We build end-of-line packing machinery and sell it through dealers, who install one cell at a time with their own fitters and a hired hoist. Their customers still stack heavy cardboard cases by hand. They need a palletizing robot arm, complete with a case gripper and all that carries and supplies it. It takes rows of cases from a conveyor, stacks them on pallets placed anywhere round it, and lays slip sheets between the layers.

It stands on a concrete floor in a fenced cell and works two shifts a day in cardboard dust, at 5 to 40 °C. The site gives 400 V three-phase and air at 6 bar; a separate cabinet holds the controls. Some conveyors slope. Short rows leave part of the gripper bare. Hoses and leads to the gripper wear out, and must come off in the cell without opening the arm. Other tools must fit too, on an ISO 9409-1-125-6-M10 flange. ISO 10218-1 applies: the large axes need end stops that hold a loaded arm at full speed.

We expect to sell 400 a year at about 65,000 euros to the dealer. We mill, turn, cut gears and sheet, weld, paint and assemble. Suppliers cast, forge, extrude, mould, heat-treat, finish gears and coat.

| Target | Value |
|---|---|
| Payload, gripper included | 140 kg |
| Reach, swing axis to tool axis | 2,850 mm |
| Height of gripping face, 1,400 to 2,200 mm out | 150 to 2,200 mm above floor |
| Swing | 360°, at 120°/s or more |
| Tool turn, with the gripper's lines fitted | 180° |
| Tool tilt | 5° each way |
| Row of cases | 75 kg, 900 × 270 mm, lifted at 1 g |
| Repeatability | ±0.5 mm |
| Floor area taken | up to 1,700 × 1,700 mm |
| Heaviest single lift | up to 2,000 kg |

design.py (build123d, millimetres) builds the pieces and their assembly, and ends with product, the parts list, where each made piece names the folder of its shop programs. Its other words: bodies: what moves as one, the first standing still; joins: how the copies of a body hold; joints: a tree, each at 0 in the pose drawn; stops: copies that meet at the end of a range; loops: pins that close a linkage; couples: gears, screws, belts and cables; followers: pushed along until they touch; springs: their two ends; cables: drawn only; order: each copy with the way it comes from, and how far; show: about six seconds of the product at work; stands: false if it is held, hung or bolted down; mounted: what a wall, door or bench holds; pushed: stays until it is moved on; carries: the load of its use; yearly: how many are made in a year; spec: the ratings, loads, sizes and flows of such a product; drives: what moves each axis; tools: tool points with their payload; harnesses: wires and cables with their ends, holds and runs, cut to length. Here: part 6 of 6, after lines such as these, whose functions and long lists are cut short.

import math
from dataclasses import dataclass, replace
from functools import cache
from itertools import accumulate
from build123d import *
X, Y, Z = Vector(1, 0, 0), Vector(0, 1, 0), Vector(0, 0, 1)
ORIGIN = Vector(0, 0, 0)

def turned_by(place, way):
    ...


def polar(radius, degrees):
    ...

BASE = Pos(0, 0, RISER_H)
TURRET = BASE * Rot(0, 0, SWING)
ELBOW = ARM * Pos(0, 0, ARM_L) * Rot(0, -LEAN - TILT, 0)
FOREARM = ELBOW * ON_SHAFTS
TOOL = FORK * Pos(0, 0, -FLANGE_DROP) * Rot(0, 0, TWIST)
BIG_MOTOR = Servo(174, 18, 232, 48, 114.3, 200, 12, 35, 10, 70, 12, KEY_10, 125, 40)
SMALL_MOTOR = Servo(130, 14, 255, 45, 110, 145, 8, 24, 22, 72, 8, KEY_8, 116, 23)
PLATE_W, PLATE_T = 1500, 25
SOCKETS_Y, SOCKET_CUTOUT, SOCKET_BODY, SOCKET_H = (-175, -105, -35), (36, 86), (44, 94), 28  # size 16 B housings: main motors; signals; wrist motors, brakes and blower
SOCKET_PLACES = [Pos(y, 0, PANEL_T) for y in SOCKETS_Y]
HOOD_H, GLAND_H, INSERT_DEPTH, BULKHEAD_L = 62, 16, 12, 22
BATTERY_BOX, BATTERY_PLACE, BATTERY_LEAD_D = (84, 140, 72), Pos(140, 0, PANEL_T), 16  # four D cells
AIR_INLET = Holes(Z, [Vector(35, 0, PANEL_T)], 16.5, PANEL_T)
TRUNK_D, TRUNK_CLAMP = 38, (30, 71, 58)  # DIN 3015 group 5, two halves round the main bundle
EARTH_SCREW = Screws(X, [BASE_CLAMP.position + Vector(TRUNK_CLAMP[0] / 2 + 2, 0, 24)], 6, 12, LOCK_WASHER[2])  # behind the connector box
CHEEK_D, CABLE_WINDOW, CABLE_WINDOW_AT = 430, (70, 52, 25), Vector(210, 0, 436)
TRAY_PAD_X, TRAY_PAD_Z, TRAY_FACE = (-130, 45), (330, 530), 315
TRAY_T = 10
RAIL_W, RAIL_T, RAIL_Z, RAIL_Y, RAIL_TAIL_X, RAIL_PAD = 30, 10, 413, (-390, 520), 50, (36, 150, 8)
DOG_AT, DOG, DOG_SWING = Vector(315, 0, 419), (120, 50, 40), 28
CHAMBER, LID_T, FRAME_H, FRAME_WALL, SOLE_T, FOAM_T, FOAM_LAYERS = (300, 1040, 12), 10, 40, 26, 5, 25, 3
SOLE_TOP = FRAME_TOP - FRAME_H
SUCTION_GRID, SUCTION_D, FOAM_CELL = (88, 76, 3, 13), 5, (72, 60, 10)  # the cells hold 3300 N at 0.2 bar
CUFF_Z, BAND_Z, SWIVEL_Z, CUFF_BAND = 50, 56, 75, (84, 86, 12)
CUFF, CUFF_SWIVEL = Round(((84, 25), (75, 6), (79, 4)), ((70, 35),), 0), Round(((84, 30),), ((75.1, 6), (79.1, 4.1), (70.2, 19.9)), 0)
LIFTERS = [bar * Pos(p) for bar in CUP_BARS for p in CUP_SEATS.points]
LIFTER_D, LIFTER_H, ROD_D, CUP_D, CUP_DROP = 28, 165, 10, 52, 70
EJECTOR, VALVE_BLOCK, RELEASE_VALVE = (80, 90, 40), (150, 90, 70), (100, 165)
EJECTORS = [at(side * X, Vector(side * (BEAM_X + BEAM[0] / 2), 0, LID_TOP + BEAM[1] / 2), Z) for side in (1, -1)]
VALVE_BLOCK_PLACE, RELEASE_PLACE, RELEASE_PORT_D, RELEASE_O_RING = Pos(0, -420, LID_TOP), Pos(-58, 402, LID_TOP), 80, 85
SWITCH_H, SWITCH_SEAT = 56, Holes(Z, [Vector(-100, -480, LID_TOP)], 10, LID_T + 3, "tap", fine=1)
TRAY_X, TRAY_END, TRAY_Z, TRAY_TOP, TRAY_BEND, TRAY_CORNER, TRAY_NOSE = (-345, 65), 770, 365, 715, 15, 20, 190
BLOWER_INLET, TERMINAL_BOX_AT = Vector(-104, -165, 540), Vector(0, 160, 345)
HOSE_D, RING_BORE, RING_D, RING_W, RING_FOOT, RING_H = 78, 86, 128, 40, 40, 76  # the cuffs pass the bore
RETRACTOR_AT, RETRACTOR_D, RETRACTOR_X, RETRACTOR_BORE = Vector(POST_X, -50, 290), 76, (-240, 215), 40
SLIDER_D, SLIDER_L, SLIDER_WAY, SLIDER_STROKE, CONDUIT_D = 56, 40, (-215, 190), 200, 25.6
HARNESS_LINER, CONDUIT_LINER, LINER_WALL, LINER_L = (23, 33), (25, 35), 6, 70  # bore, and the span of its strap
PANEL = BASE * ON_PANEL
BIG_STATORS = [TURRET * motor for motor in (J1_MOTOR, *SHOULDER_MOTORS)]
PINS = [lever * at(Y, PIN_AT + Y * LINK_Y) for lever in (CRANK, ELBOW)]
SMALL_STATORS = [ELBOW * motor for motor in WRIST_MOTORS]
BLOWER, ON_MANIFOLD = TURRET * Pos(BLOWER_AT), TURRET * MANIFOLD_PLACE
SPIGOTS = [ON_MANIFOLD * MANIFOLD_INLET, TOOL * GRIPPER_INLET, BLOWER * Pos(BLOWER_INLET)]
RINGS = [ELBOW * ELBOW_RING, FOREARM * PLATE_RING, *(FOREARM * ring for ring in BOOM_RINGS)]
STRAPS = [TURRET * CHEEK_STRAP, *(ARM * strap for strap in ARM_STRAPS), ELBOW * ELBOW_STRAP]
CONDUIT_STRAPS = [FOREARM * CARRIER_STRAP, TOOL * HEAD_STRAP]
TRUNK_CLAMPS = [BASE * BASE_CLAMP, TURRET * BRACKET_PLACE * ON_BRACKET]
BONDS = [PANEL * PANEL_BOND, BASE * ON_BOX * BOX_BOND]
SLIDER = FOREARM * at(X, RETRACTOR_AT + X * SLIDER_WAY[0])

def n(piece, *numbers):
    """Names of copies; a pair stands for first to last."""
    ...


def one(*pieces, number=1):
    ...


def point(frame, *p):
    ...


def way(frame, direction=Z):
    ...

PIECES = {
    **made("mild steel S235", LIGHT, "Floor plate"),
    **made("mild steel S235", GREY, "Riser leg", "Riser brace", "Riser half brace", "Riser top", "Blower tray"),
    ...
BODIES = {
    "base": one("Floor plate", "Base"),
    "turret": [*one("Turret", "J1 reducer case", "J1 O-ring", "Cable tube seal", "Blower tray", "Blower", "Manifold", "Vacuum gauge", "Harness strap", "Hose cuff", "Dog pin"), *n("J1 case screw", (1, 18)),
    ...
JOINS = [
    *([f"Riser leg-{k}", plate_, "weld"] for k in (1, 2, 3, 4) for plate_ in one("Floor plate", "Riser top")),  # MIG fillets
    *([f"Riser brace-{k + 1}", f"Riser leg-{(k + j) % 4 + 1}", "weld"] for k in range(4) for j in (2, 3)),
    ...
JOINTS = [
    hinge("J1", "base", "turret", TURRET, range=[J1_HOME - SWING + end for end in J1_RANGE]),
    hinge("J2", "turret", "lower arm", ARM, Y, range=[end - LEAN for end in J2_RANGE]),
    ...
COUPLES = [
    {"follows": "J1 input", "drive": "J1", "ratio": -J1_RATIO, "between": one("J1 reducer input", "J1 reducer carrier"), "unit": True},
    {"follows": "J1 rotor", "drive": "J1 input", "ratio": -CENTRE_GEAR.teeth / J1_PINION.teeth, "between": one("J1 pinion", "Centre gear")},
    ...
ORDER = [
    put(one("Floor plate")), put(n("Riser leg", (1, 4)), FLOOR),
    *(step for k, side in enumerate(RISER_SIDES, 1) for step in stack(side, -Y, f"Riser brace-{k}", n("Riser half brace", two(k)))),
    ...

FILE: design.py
# Supply rails. All come from the controller, which stands in a cabinet of its own with every breaker and fuse; its stop chain and the cell's gates cut the amplifiers and drop the brakes.
#   Servo power, 400 V three-phase, one current-limited amplifier an axis; all motors give 1.65 N m an ampere.
#     J1 to J3: 22 A at stall torque and 61 A for a moment; Panel socket-1 (four modules of three 40 A contacts), single cores of 10 mm2, M40 plugs.
#     J4 and J5: 7 A and 20 A; Panel socket-3 (32 contacts for 16 A), one cable a motor, with the brake's pair in it.
#   Brakes, 90 V DC, 0.5 A each, from the amplifier's fused brake output: Panel socket-3, one pair to each motor's power plug, under the same jacket or sleeve as its power.
#   Encoders, 5 V, 0.3 A each, fused at 2 A, with one serial pair to the axis card: Panel socket-2, one screened cable a motor.
#     Its supply cores are 0.75 mm2, as in the controller's cable: the longest loses 0.08 V in the robot, and 0.19 V with 7 m to the cabinet.
#     Each screen's drain wire runs from pin 7 of the encoder's plug to a contact of its own in Panel socket-2, and is earthed in the cabinet.
#   Encoder backup, 6 V, fused in the battery box on the panel: one pair in each encoder's cable, which parts from it behind the panel.
#   Gripper, 24 V, 1.5 A, fused at 2 A, five valve outputs and the vacuum switch's input: Panel socket-2, the tool cable.
#   Blower, 400 V three-phase, 8 A, through a motor breaker and a contactor: Panel socket-3, single cores of 2.5 mm2.
#   Earth: from the two leading earth terminals of Panel socket-1's frame to screws in base and panel; a core to the blower and to each motor, whose bare flanges bond turret and elbow housing.
#   Air, 6 bar: a hose to the bulkhead union, and from there to the valve block.

def plug(copy, by, frame, p, out, **more):
    return {"on": copy, "by": by, "at": point(frame, *p), "out": way(frame, out), **more}


def hold(frame, p, along, **more):
    return {"at": point(frame, *p), "along": way(frame, Vector(along).normalized()), **more}


def tied(y, along, across, x=CABLE_WINDOW_AT.X):
    """A bundle that is so far across, tied down on the cable rail."""
    return hold(TURRET, (x, y, RAIL_Z + RAIL_T + across / 2), along, tie="Cable rail-1")


def via(frame, *points):
    return [point(frame, *p) for p in points]


def sleeved(*route, cover="sleeve"):
    return {"via": list(route), "cover": cover}


def cable(kind, start, end, nets, first_pin, colours, amps):
    return {"kind": kind, "from": start, "to": end, "cores": [[net, str(first_pin + k), str(k + 1), colour, a] for k, (net, colour, a) in enumerate(zip(nets, colours, amps))]}


def encoder_nets(axis):
    return [*(f"{axis} {core}" for core in ENCODER_CORES), *BATTERY_CORES, f"{axis} screen"]


def encoder_contacts(k):
    """Where the cores and the drain wire of an encoder's cable end, behind the panel."""
    return [*(f"signals.{4 * k + j}" for j in (1, 2, 3, 4)), *(f"battery.{2 * k + j}" for j in (1, 2)), f"signals.{29 + k}"]


def hose(name, d, start, end, *route):
    return {"name": name, "ends": {"a": start, "b": end}, "runs": [["a", *route, "b"]], "cables": [{"kind": "black PU hose", "d": d, "from": "a", "to": "b"}]}


AXES = [(f"J{k}", *motor) for k, motor in enumerate([*(("Main motor", k, BIG_MOTOR, frame, "M40 6") for k, frame in enumerate(BIG_STATORS, 1)),
                                                     *(("Wrist motor", k, SMALL_MOTOR, frame, "M23 6") for k, frame in enumerate(SMALL_STATORS, 1))], 1)]
POWER_CORES, POWER_COLOURS = ("U", "V", "W", "PE"), ("brown", "black", "grey", "green-yellow")
ENCODER_CORES, SIGNAL_COLOURS = ("+5V", "0V", "data", "/data"), ("brown", "white", "green", "yellow", "grey", "pink", "blue", "red")
BATTERY_CORES, ENCODER_SIZES, ENCODER_AMPS = ("+6V", "0V battery"), (0.75, 0.75, 0.25, 0.25, 0.25, 0.25, 0.25), (0.3, 0.3, 0.02, 0.02, 0.01, 0.01, 0)
ENCODER_CABLE_D = 6.1  # six cores; the drain wire lies bare under the screen, and is sleeved at its ends
BRAKE_CORES, BRAKE_COLOURS = ("brake+", "brake-"), ("red", "blue")
TOOL_CORES = ("+24V", "0V tool", *(f"valve {k}" for k in range(1, 6)), "vacuum made")
BLOWER_CORES = ("L1", "L2", "L3", "PE")
INSERTS = (("power", "heavy-duty 14", 40), ("signals", "heavy-duty 40", 10), ("mains", "heavy-duty 32", 16))
IN_STRAP, IN_CONDUIT_STRAP, IN_CLAMP, IN_RING = (0, 0, HARNESS_LINER[1] / 2), (0, 0, CONDUIT_LINER[1] / 2), (0, 0, TRUNK_CLAMP[2] / 2), (0, 0, RING_H)
ANGLED = {axis: {"exit": way(ELBOW, polar(1, bearing))} for axis, bearing in (("J4", -45), ("J5", -35))}  # the wrist motors' plugs lie flat
VALVES, BLOWER_GLAND = TOOL * VALVE_BLOCK_PLACE, TERMINAL_BOX_AT + Vector(75, 10, 0)

TOOL_CABLE, TOOL_AMPS, AIR_HOSE = "8x0.34 torsion robot cable", (1.5, 1.5, *[0.1] * 6), {"kind": "black PU hose", "d": 8}
COUPLINGS = {"tool": ("M12 8", (220, -190, 260)), "tool air": ("fitting", (220, -190, 232))}  # the dress pack, a wear part, comes off here
J1_LOOP = [(185, 25, 70), (125, 155, 40), (5, 225, 32), (-140, 180, 32), (-226, 30, 32), (-190, -125, 32), (-75, -215, 32), (45, -200, 34), (90, -105, 48), (45, -25, 95), (5, 0, 200), (0, 0, 350)]

ARM_HARNESS = {
    "name": "Arm", "after": "Trunk clamp-2",
    "ends": {
        **{name: plug("Connector panel-1", by, PANEL * place, (0, 0, -INSERT_DEPTH), -Z, drawn=f"Panel socket-{k}", amps=amps, fitted_in_place=True)
           for k, ((name, by, amps), place) in enumerate(zip(INSERTS, SOCKET_PLACES), 1)},
        "battery": plug("Battery box-1", "M12 12", PANEL * BATTERY_PLACE, ORIGIN, -Z),
        "jackets": {"by": "strip", "at": point(BASE, 385, 30, 75), "along": way(BASE, X)},
        "earth": plug("Earth screw-1", "ring M6", BASE, EARTH_SCREW.points[0], -Y, row=way(BASE, X)),
        "panel earth": plug("Bonding screw-1", "ring M6", BONDS[0], ORIGIN, -X, row=way(BONDS[0])),
        "air": plug("Air bulkhead-1", "fitting", PANEL, AIR_INLET.points[0] - Z * BULKHEAD_L, -Z),
        **{f"{axis} power": plug(f"{prefix} stator-{k}", by, frame, motor.power_socket, X, keyed=f"coded insert {axis}", **ANGLED.get(axis, {})) for axis, prefix, k, motor, frame, by in AXES},
        **{f"{axis} encoder": plug(f"{prefix} cap-{k}", "M17 7", frame, motor.encoder_socket, X, keyed=f"coded insert {axis}", **ANGLED.get(axis, {})) for axis, prefix, k, motor, frame, *_ in AXES},
        "blower": plug("Blower-1", "M23 4", BLOWER, BLOWER_GLAND, X, after="Blower-1"),
        **{name: {"by": by, "body": "forearm", "at": point(ELBOW, *p), "out": way(ELBOW, -X), "mates": f"Dress pack.{name}"} for name, (by, p) in COUPLINGS.items()}},
    "holds": {
        "panel": hold(TRUNK_CLAMPS[0], Vector(IN_CLAMP) + X * 40, -X),
        "base": hold(TRUNK_CLAMPS[0], IN_CLAMP, -X, by="Trunk clamp-3"),
        "deck": hold(TRUNK_CLAMPS[1], IN_CLAMP, X, by="Trunk clamp-4"),
        "cradle": hold(TURRET, (150, -20, 510), (0.8, -0.2, -1)),
        "left leg": tied(75, Y, 20), "left": tied(290, Y, 20), "tray": tied(RAIL_Y[1] - 20, Y, 10),
        "right leg": tied(-140, -Y, 33), "right": tied(-295, -Y, 33), "J2": tied(RAIL_Y[0] + 25, -Y, 18), "rear": tied(RAIL_Y[0], -X, 29, RAIL_TAIL_X + 25),
        "cheek": hold(STRAPS[0], IN_STRAP, X, by="Harness liner-1"),
        **{f"arm {k}": hold(STRAPS[k], IN_STRAP, X, by=f"Harness liner-{k + 1}") for k in (1, 2, 3)},
        "elbow": hold(STRAPS[4], IN_STRAP, X, by="Harness liner-5"),
        "top": hold(STRAPS[4], Vector(IN_STRAP) + X * 40, X),
        "wrist motors": hold(ELBOW, (-62, -155, 315), (-1, 0.8, -0.1))},
    "runs": [
        sleeved("power", 250, "panel", cover="ties"), ["mains", 155, "panel"], ["air", 150, "panel"], ["jackets", 90, "panel"],
        *(sleeved(end, length, "jackets", cover="braid") for end, length in (("signals", 195), ("battery", 160))),
        ["earth", 260, *via(BASE, (300, -70, 125), (370, -50, 100)), "panel"],
        ["panel earth", 200, "panel"],
        sleeved("panel", 40, "base", 1730, *via(BASE, *J1_LOOP), "deck", 235, *via(TURRET, (25, 0, 535), (83, 0, 555)), "cradle"),
        sleeved("cradle", 150, "left leg", 215, "left"), sleeved("left", 200, "J3 power"), ["left", 300, "J3 encoder"], sleeved("left", 210, "tray", 485, "blower"),
        sleeved("cradle", 165, "right leg", 155, "right"), sleeved("right", 71, "J2"), sleeved("J2", 225, "J2 power"), ["J2", 325, "J2 encoder"],
        sleeved("right", 190, "rear"), sleeved("rear", 270, "J1 power"), ["rear", 345, "J1 encoder"],
        sleeved("rear", 410, "cheek", 1000, *via(TURRET, (40, -280, 920), (230, -330, 1000), (200, -290, 1100), (70, -235, 1120)), "arm 1", 140, "arm 2", 140, "arm 3"),
        sleeved("arm 3", 550, *via(ELBOW, (0, -290, -20)), "elbow", 40, "top", cover="grey sleeve"), sleeved("top", 190, "wrist motors", cover="grey sleeve"),
        *(["wrist motors", length, end] for end, length in (("J4 power", 280), ("J4 encoder", 330), ("J5 power", 176), ("J5 encoder", 260))),
        ["top", 175, "tool"], ["top", 205, "tool air"]],
    "cables": [
        *(cable("6x1.5 torsion robot cable", "mains", f"{axis} power", [f"{axis} {core}" for core in POWER_CORES + BRAKE_CORES], first,
                (*POWER_COLOURS, *(f"{colour} 0.75 mm2" for colour in BRAKE_COLOURS)), (7, 7, 7, 0, 0.5, 0.5)) for axis, first in (("J4", 5), ("J5", 11))),
        *({**cable("6x0.25 screened torsion robot cable", "jackets", f"{axis} encoder", encoder_nets(axis), 7 * k + 1, [f"{colour} {size} mm2" for colour, size in zip(SIGNAL_COLOURS, ENCODER_SIZES)], ENCODER_AMPS),
           "d": ENCODER_CABLE_D} for k, (axis, *_) in enumerate(AXES)),
        cable(TOOL_CABLE, "signals", "tool", TOOL_CORES, 21, SIGNAL_COLOURS, TOOL_AMPS),
        {**AIR_HOSE, "from": "air", "to": "tool air"}],
    "wires": [
        *([f"J{k + 1} {core}", f"power.{4 * k + j}", f"J{k + 1} power.{j}", f"10 mm2 {colour} flex 600 V", 22 * (core != "PE")] for k in range(3) for j, (core, colour) in enumerate(zip(POWER_CORES, POWER_COLOURS), 1)),
        *([core, f"mains.{j}", f"blower.{j}", f"2.5 mm2 {colour} flex 600 V", 8 * (core != "PE")] for j, (core, colour) in enumerate(zip(BLOWER_CORES, POWER_COLOURS), 1)),
        *(["PE", f"power.{pin}", f"{end}.1", "10 mm2 green-yellow flex"] for pin, end in ((13, "earth"), (14, "panel earth"))),
        *([f"J{k + 1} {core}", f"mains.{17 + 2 * k + j}", f"J{k + 1} power.{5 + j}", f"0.75 mm2 {colour} flex 600 V", 0.5] for k in range(3) for j, (core, colour) in enumerate(zip(BRAKE_CORES, BRAKE_COLOURS))),
        *([net, encoder_contacts(k)[j], f"jackets.{7 * k + j + 1}", f"{ENCODER_SIZES[j]} mm2 {SIGNAL_COLOURS[j]} flex", ENCODER_AMPS[j]]
          for k, (axis, *_) in enumerate(AXES) for j, net in enumerate(encoder_nets(axis)))],
}

DRESS_PACK = {
    "name": "Dress pack", "after": "Beam screw-1",
    "ends": {**{name: {"by": by, "body": "forearm", "at": point(ELBOW, *p), "out": way(ELBOW, X), "mates": f"Arm.{name}"} for name, (by, p) in COUPLINGS.items()},
             "valves": plug("Valve block-1", "M12 8", VALVES, (30, -VALVE_BLOCK[1] / 2, 24), -Y),
             "valve air": plug("Valve block-1", "fitting", VALVES, (-30, -VALVE_BLOCK[1] / 2, 24), -Y)},
    "holds": {"mouth": hold(CONDUIT_STRAPS[0], Vector(IN_CONDUIT_STRAP) - X * 40, X),
              "carrier": hold(CONDUIT_STRAPS[0], IN_CONDUIT_STRAP, X, by="Conduit liner-1"),
              "slider": hold(SLIDER, Z * SLIDER_L / 2, Z, by="Retractor slider-1"),
              "head": hold(CONDUIT_STRAPS[1], IN_CONDUIT_STRAP, X, by="Conduit liner-2"),
              "gripper": hold(TOOL, (0, -480, -50), (0, -1, -0.5))},
    "runs": [["tool", 170, "mouth"], ["tool air", 200, "mouth"],
             sleeved("mouth", 40, "carrier", 720, *via(FOREARM, (540, -140, 40), (630, -150, 20), (680, -120, 100), (685, -75, 215), (760, -50, 285), (830, -50, 290)), "slider",
                     1600, *via(FOREARM * Pos(RETRACTOR_AT), *(X * x for x in (-100, 0, 100, 200, 280))), *via(FOREARM, (1470, -140, 270), (1550, -290, 150), (1610, -290, -40), (1620, -170, -160), (1560, -140, -225)),
                     "head", 222, "gripper", cover="conduit 19"),
             ["gripper", 190, "valves"], ["gripper", 190, "valve air"]],
    "cables": [cable(TOOL_CABLE, "tool", "valves", TOOL_CORES, 1, SIGNAL_COLOURS, TOOL_AMPS), {**AIR_HOSE, "from": "tool air", "to": "valve air"}],
}

CONTROLLER_CABLES = {
    "name": "To the controller",
    "ends": {**{name: plug(f"Panel socket-{k}", by, PANEL * place, (0, 0, SOCKET_H - 10 + HOOD_H + GLAND_H), Z, drawn=f"Hood plug-{k}", amps=amps)
                for k, ((name, by, amps), place) in enumerate(zip(INSERTS, SOCKET_PLACES), 1)},
             "air": plug("Air bulkhead-1", "fitting", PANEL, AIR_INLET.points[0] + Z * BULKHEAD_L, Z),
             "cabinet": {"by": "open", "at": [450, -PLATE_W / 2, PLATE_T + 22], "out": [0, 1, 0]}},
    "holds": {"bundle": hold(BASE, (690, -115, -45), -Z)},
    "runs": [["power", 245, "bundle"], ["signals", 235, "bundle"], ["mains", 250, "bundle"], ["air", 370, "bundle"],
             sleeved("bundle", 1400, [620, -130, 690], [500, -130, 480], [450, -170, 150], [450, -400, 50], "cabinet", cover="spiral")],
    "cables": [{"kind": kind, "d": d, "from": end, "to": "cabinet"} for end, kind, d in (("power", "robot power cable", 22), ("signals", "robot signal cable", 15), ("mains", "wrist, brake and blower cable", 16), ("air", "black PU hose", 8))],
}

HARNESSES = [
    ARM_HARNESS, DRESS_PACK, CONTROLLER_CABLES,
    {"name": "Box bond", "after": "Trunk clamp-2", "runs": [["base", 280, "box"]], "wires": [["PE", "base.1", "box.1", "10 mm2 green-yellow flex"]],
     "ends": {"base": plug("Earth screw-1", "ring M6", BASE, EARTH_SCREW.points[0], Y, row=way(BASE, X)), "box": plug("Bonding screw-2", "ring M6", BONDS[1], ORIGIN, X, row=way(BONDS[1]))}},
    *(hose(f"Ejector air {k}", 8, plug("Valve block-1", "fitting", VALVES, (side * VALVE_BLOCK[0] / 2, 10, 24), X * side),
           plug(f"Ejector-{k}", "fitting", TOOL, EJECTORS[k - 1].position + Vector(side * 24, -EJECTOR[1] / 2, 0), -Y), 420, *via(TOOL, (side * 140, -370, -170))) for k, side in ((1, 1), (2, -1))),
    *(hose(f"Cup line {k}", 8, plug(f"Ejector-{2 - k % 2}", "fitting", TOOL, EJECTORS[1 - k % 2].position + Vector(math.copysign(20, p.X), math.copysign(18, p.Y), EJECTOR[0] / 2), Z),
           plug(f"Lifter barrel-{k}", "fitting", TOOL, p + Z * LIFTER_H, Z), 410) for k, p in enumerate((place.position for place in LIFTERS), 1)),
    hose("Release pilot", 6, plug("Valve block-1", "fitting", VALVES, (0, VALVE_BLOCK[1] / 2, 35), Y), plug("Release valve-1", "fitting", TOOL * RELEASE_PLACE, (0, 0, RELEASE_VALVE[1]), Z),
         900, *via(TOOL, (-20, 0, -170), (-40, 270, -80), (-50, 340, 10))),
    {"name": "Vacuum switch lead", "runs": [["switch", 190, "input"]],
     "ends": {"switch": plug("Vacuum switch-1", "M12 4", TOOL * Pos(SWITCH_SEAT.points[0]), (0, 0, SWITCH_H), Z), "input": plug("Valve block-1", "M8 4", VALVES, (-60, 25, VALVE_BLOCK[2]), Z)},
     "cables": [{"kind": "3x0.25 cable", "from": "switch", "to": "input", "cores": [["+24V", "1", "1", "brown", 0.05], ["0V tool", "3", "3", "blue", 0.05], ["vacuum made", "4", "4", "black", 0.01]]}]},
]


def passes(body, frame, p, along):
    return [body, point(frame, *p), way(frame, Vector(along).normalized())]


def beside(spot, offset):
    body, p, along = spot
    return [body, point(Pos(p), *offset), along]


# The limp spiral duct from the manifold to the gripper slides in its rings and turns in its cuffs; with it fitted, the cell keeps J5 within half a turn.
CUFF_END = (0, 0, SWIVEL_Z + CUFF_SWIVEL.length)
REAR_LOOP = [passes(body, TURRET, p, along) for body, p, along in (
    ("turret", (-345, 420, 1395), (-1, 0.7, 0.2)), ("turret", (-640, 600, 1405), (-1, 0.45, 0.05)), ("link", (-990, 690, 1485), (-1, -0.2, 0.8)),
    ("link", (-1000, 560, 1665), (0.4, -0.8, 0.8)), ("forearm", (-795, 370, 1795), (1, -0.55, 0.4)))]
DUCT_LINE = [passes("turret", SPIGOTS[0], CUFF_END, Z), *REAR_LOOP, passes("forearm", RINGS[0], IN_RING, X), passes("forearm", FOREARM, (50, 205, 100), (1, -0.3, 0.22)),
             passes("forearm", RINGS[1], IN_RING, X), passes("forearm", FOREARM, (640, 78, 205), (1, -0.05, 0.13)), *(passes("forearm", ring, IN_RING, X) for ring in RINGS[2:]),
             passes("wrist", FOREARM, (1500, 130, 325), (1, 0.6, 0.1)), passes("tool", FOREARM, (1690, 400, 10), (0.1, 0.3, -1)), passes("tool", SPIGOTS[1], CUFF_END, -Z)]
LEAD_D, TIE_W = 4, 6
LEAD_SIDE = turned_by(TURRET, Vector(-0.3, 1, 0.3))
DUCT_CABLES = [
    {"d": HOSE_D, "finish": "#d9bfa6 plastic", "through": DUCT_LINE},
    {"d": LEAD_D, "finish": "black rubber", "through": [
        passes("turret", TURRET, (TRAY_X[0], TRAY_FACE + TRAY_T / 2, 690), -X), passes("turret", TURRET, (-530, 370, 1025), (0.2, 0.1, 1)),
        *(beside(spot, Vector(spot[2]).cross(LEAD_SIDE).cross(Vector(spot[2])).normalized() * (HOSE_D + LEAD_D) / 2) for spot in DUCT_LINE)]},
    *({"d": HOSE_D + LEAD_D, "finish": "black plastic", "through": [beside(spot, Vector(spot[2]) * end * TIE_W / 2) for end in (-1, 1)]} for spot in (*REAR_LOOP[1:], DUCT_LINE[7], DUCT_LINE[9], *DUCT_LINE[12:14]))]

product = {
    "name": "Five-axis palletizing robot, 140 kg, with riser, blower and vacuum gripper",
    "yearly": 400,
    "pieces": PIECES, "bodies": BODIES, "joins": JOINS, "joints": JOINTS, "couples": COUPLES, "order": ORDER, "harnesses": HARNESSES, "cables": DUCT_CABLES,
    "loops": [{"between": ["link", "forearm"], "at": point(PINS[1]), "axis": way(PINS[1])}],
    "springs": [{"copy": "Retractor spring-1", "from": ["slider", point(SLIDER, 0, 0, SLIDER_L)], "to": ["forearm", point(SLIDER, 0, 0, SLIDER_WAY[1] - SLIDER_WAY[0])]}],
    "stops": [{"joint": "stop dog", "at": side * DOG_SWING, "between": ["Stop dog-1", buffer]} for side, buffer in zip((1, -1), n("Buffer", 3, 4))],
    "followers": [{"joint": "stop dog", "between": one("Stop dog", "Stop block"), "pushed": True}],  # it falls back by its weight
    # Rated is the motor's stall torque x ratio x 0.85, or less where the reducer sets the limit. Within the controller's limits, weight and payload ask 4900 N m of J2 and 2900 of J3.
    "drives": [
        {"joint": "J1", "by": one("Main motor stator", "Main motor rotor"), "rated": 3800, "peak": 9500, "speed": 140, "brake": True},
        {"joint": "J2", "by": one("Main motor stator", "Main motor rotor", number=2), "rated": 6200, "peak": 15500, "speed": 115, "brake": True},
        {"joint": "J3", "by": one("Main motor stator", "Main motor rotor", number=3), "rated": 5200, "peak": 13000, "speed": 135, "brake": True},
        {"joint": "J4", "by": one("Wrist motor stator", "Wrist motor rotor"), "rated": 780, "peak": 1960, "speed": 135, "brake": True},
        {"joint": "J5", "by": one("Wrist motor stator", "Wrist motor rotor", number=2), "rated": 410, "peak": 1030, "speed": 420, "brake": True, "with": "J4"},
        *({"joint": f"cup {k}", "by": one("Lifter barrel", "Lifter rod", number=k), "rated": 14, "peak": 18, "speed": 300} for k in (1, 2, 3, 4))],
    "tools": [{"on": "Tool flange-1", "at": point(TOOL), "payload_kg": 140}],  # the gripper is part of it
    "show": [
        {"move": {"J1": -29, "J2": 62, "J3": 52, "J4": -52, "J5": 7}, "seconds": 1.2},
        {"move": {"J2": 35, "J3": 18, "J4": -18}, "seconds": 0.8},
        {"move": {"J1": 70, "J2": 50, "J5": -83, "retractor": 60}, "seconds": 1.2},
        {"move": {"J2": 85, "J3": 60, "J4": -60}, "seconds": 1},
        {"move": {"J2": 45, "J3": 15, "J4": -15}, "seconds": 0.9},
        {"move": {"J1": 0, "J2": 0, "J3": 0, "J4": 0, "J5": 0, "retractor": 0}, "seconds": 1.1}],
    "carries": [{"on": ["Chamber sole-1"], "newtons": 860}],  # the cases: 140 kg less the gripper
    "stands": False, "mounted": ["Floor plate-1", *n("Anchor", (1, 8))],  # anchored inside a fenced cell, which guards crank, link and arms
    # 1200 kg for the arm; riser and floor plate 630, blower group 105, gripper and carriers 55 are estimates.
    "spec": {"grams": 1990000, "volts": 400, "loads": [{"on": "Tool flange-1", "newtons": 2750, "way": [0, 0, -1], "at": point(TOOL)}],  # the payload, lifted at 1 g
             "mates": [["Tool flange-1", "PCD 125"]],
             "flows": [  # suction: from a cell of the pad to the duct, and from the duct to the blower
                 {"of": "air", "bar": 0.3, "in": point(TOOL, 0, 0, SOLE_TOP - SOLE_T - FOAM_T), "out": point(SPIGOTS[1], 0, 0, CUFF_Z), "bore": SUCTION_D},
                 {"of": "air", "bar": 0.3, "in": point(SPIGOTS[0], 0, 0, CUFF_Z), "out": point(SPIGOTS[2], 0, 0, CUFF_Z), "bore": 60}]},
}
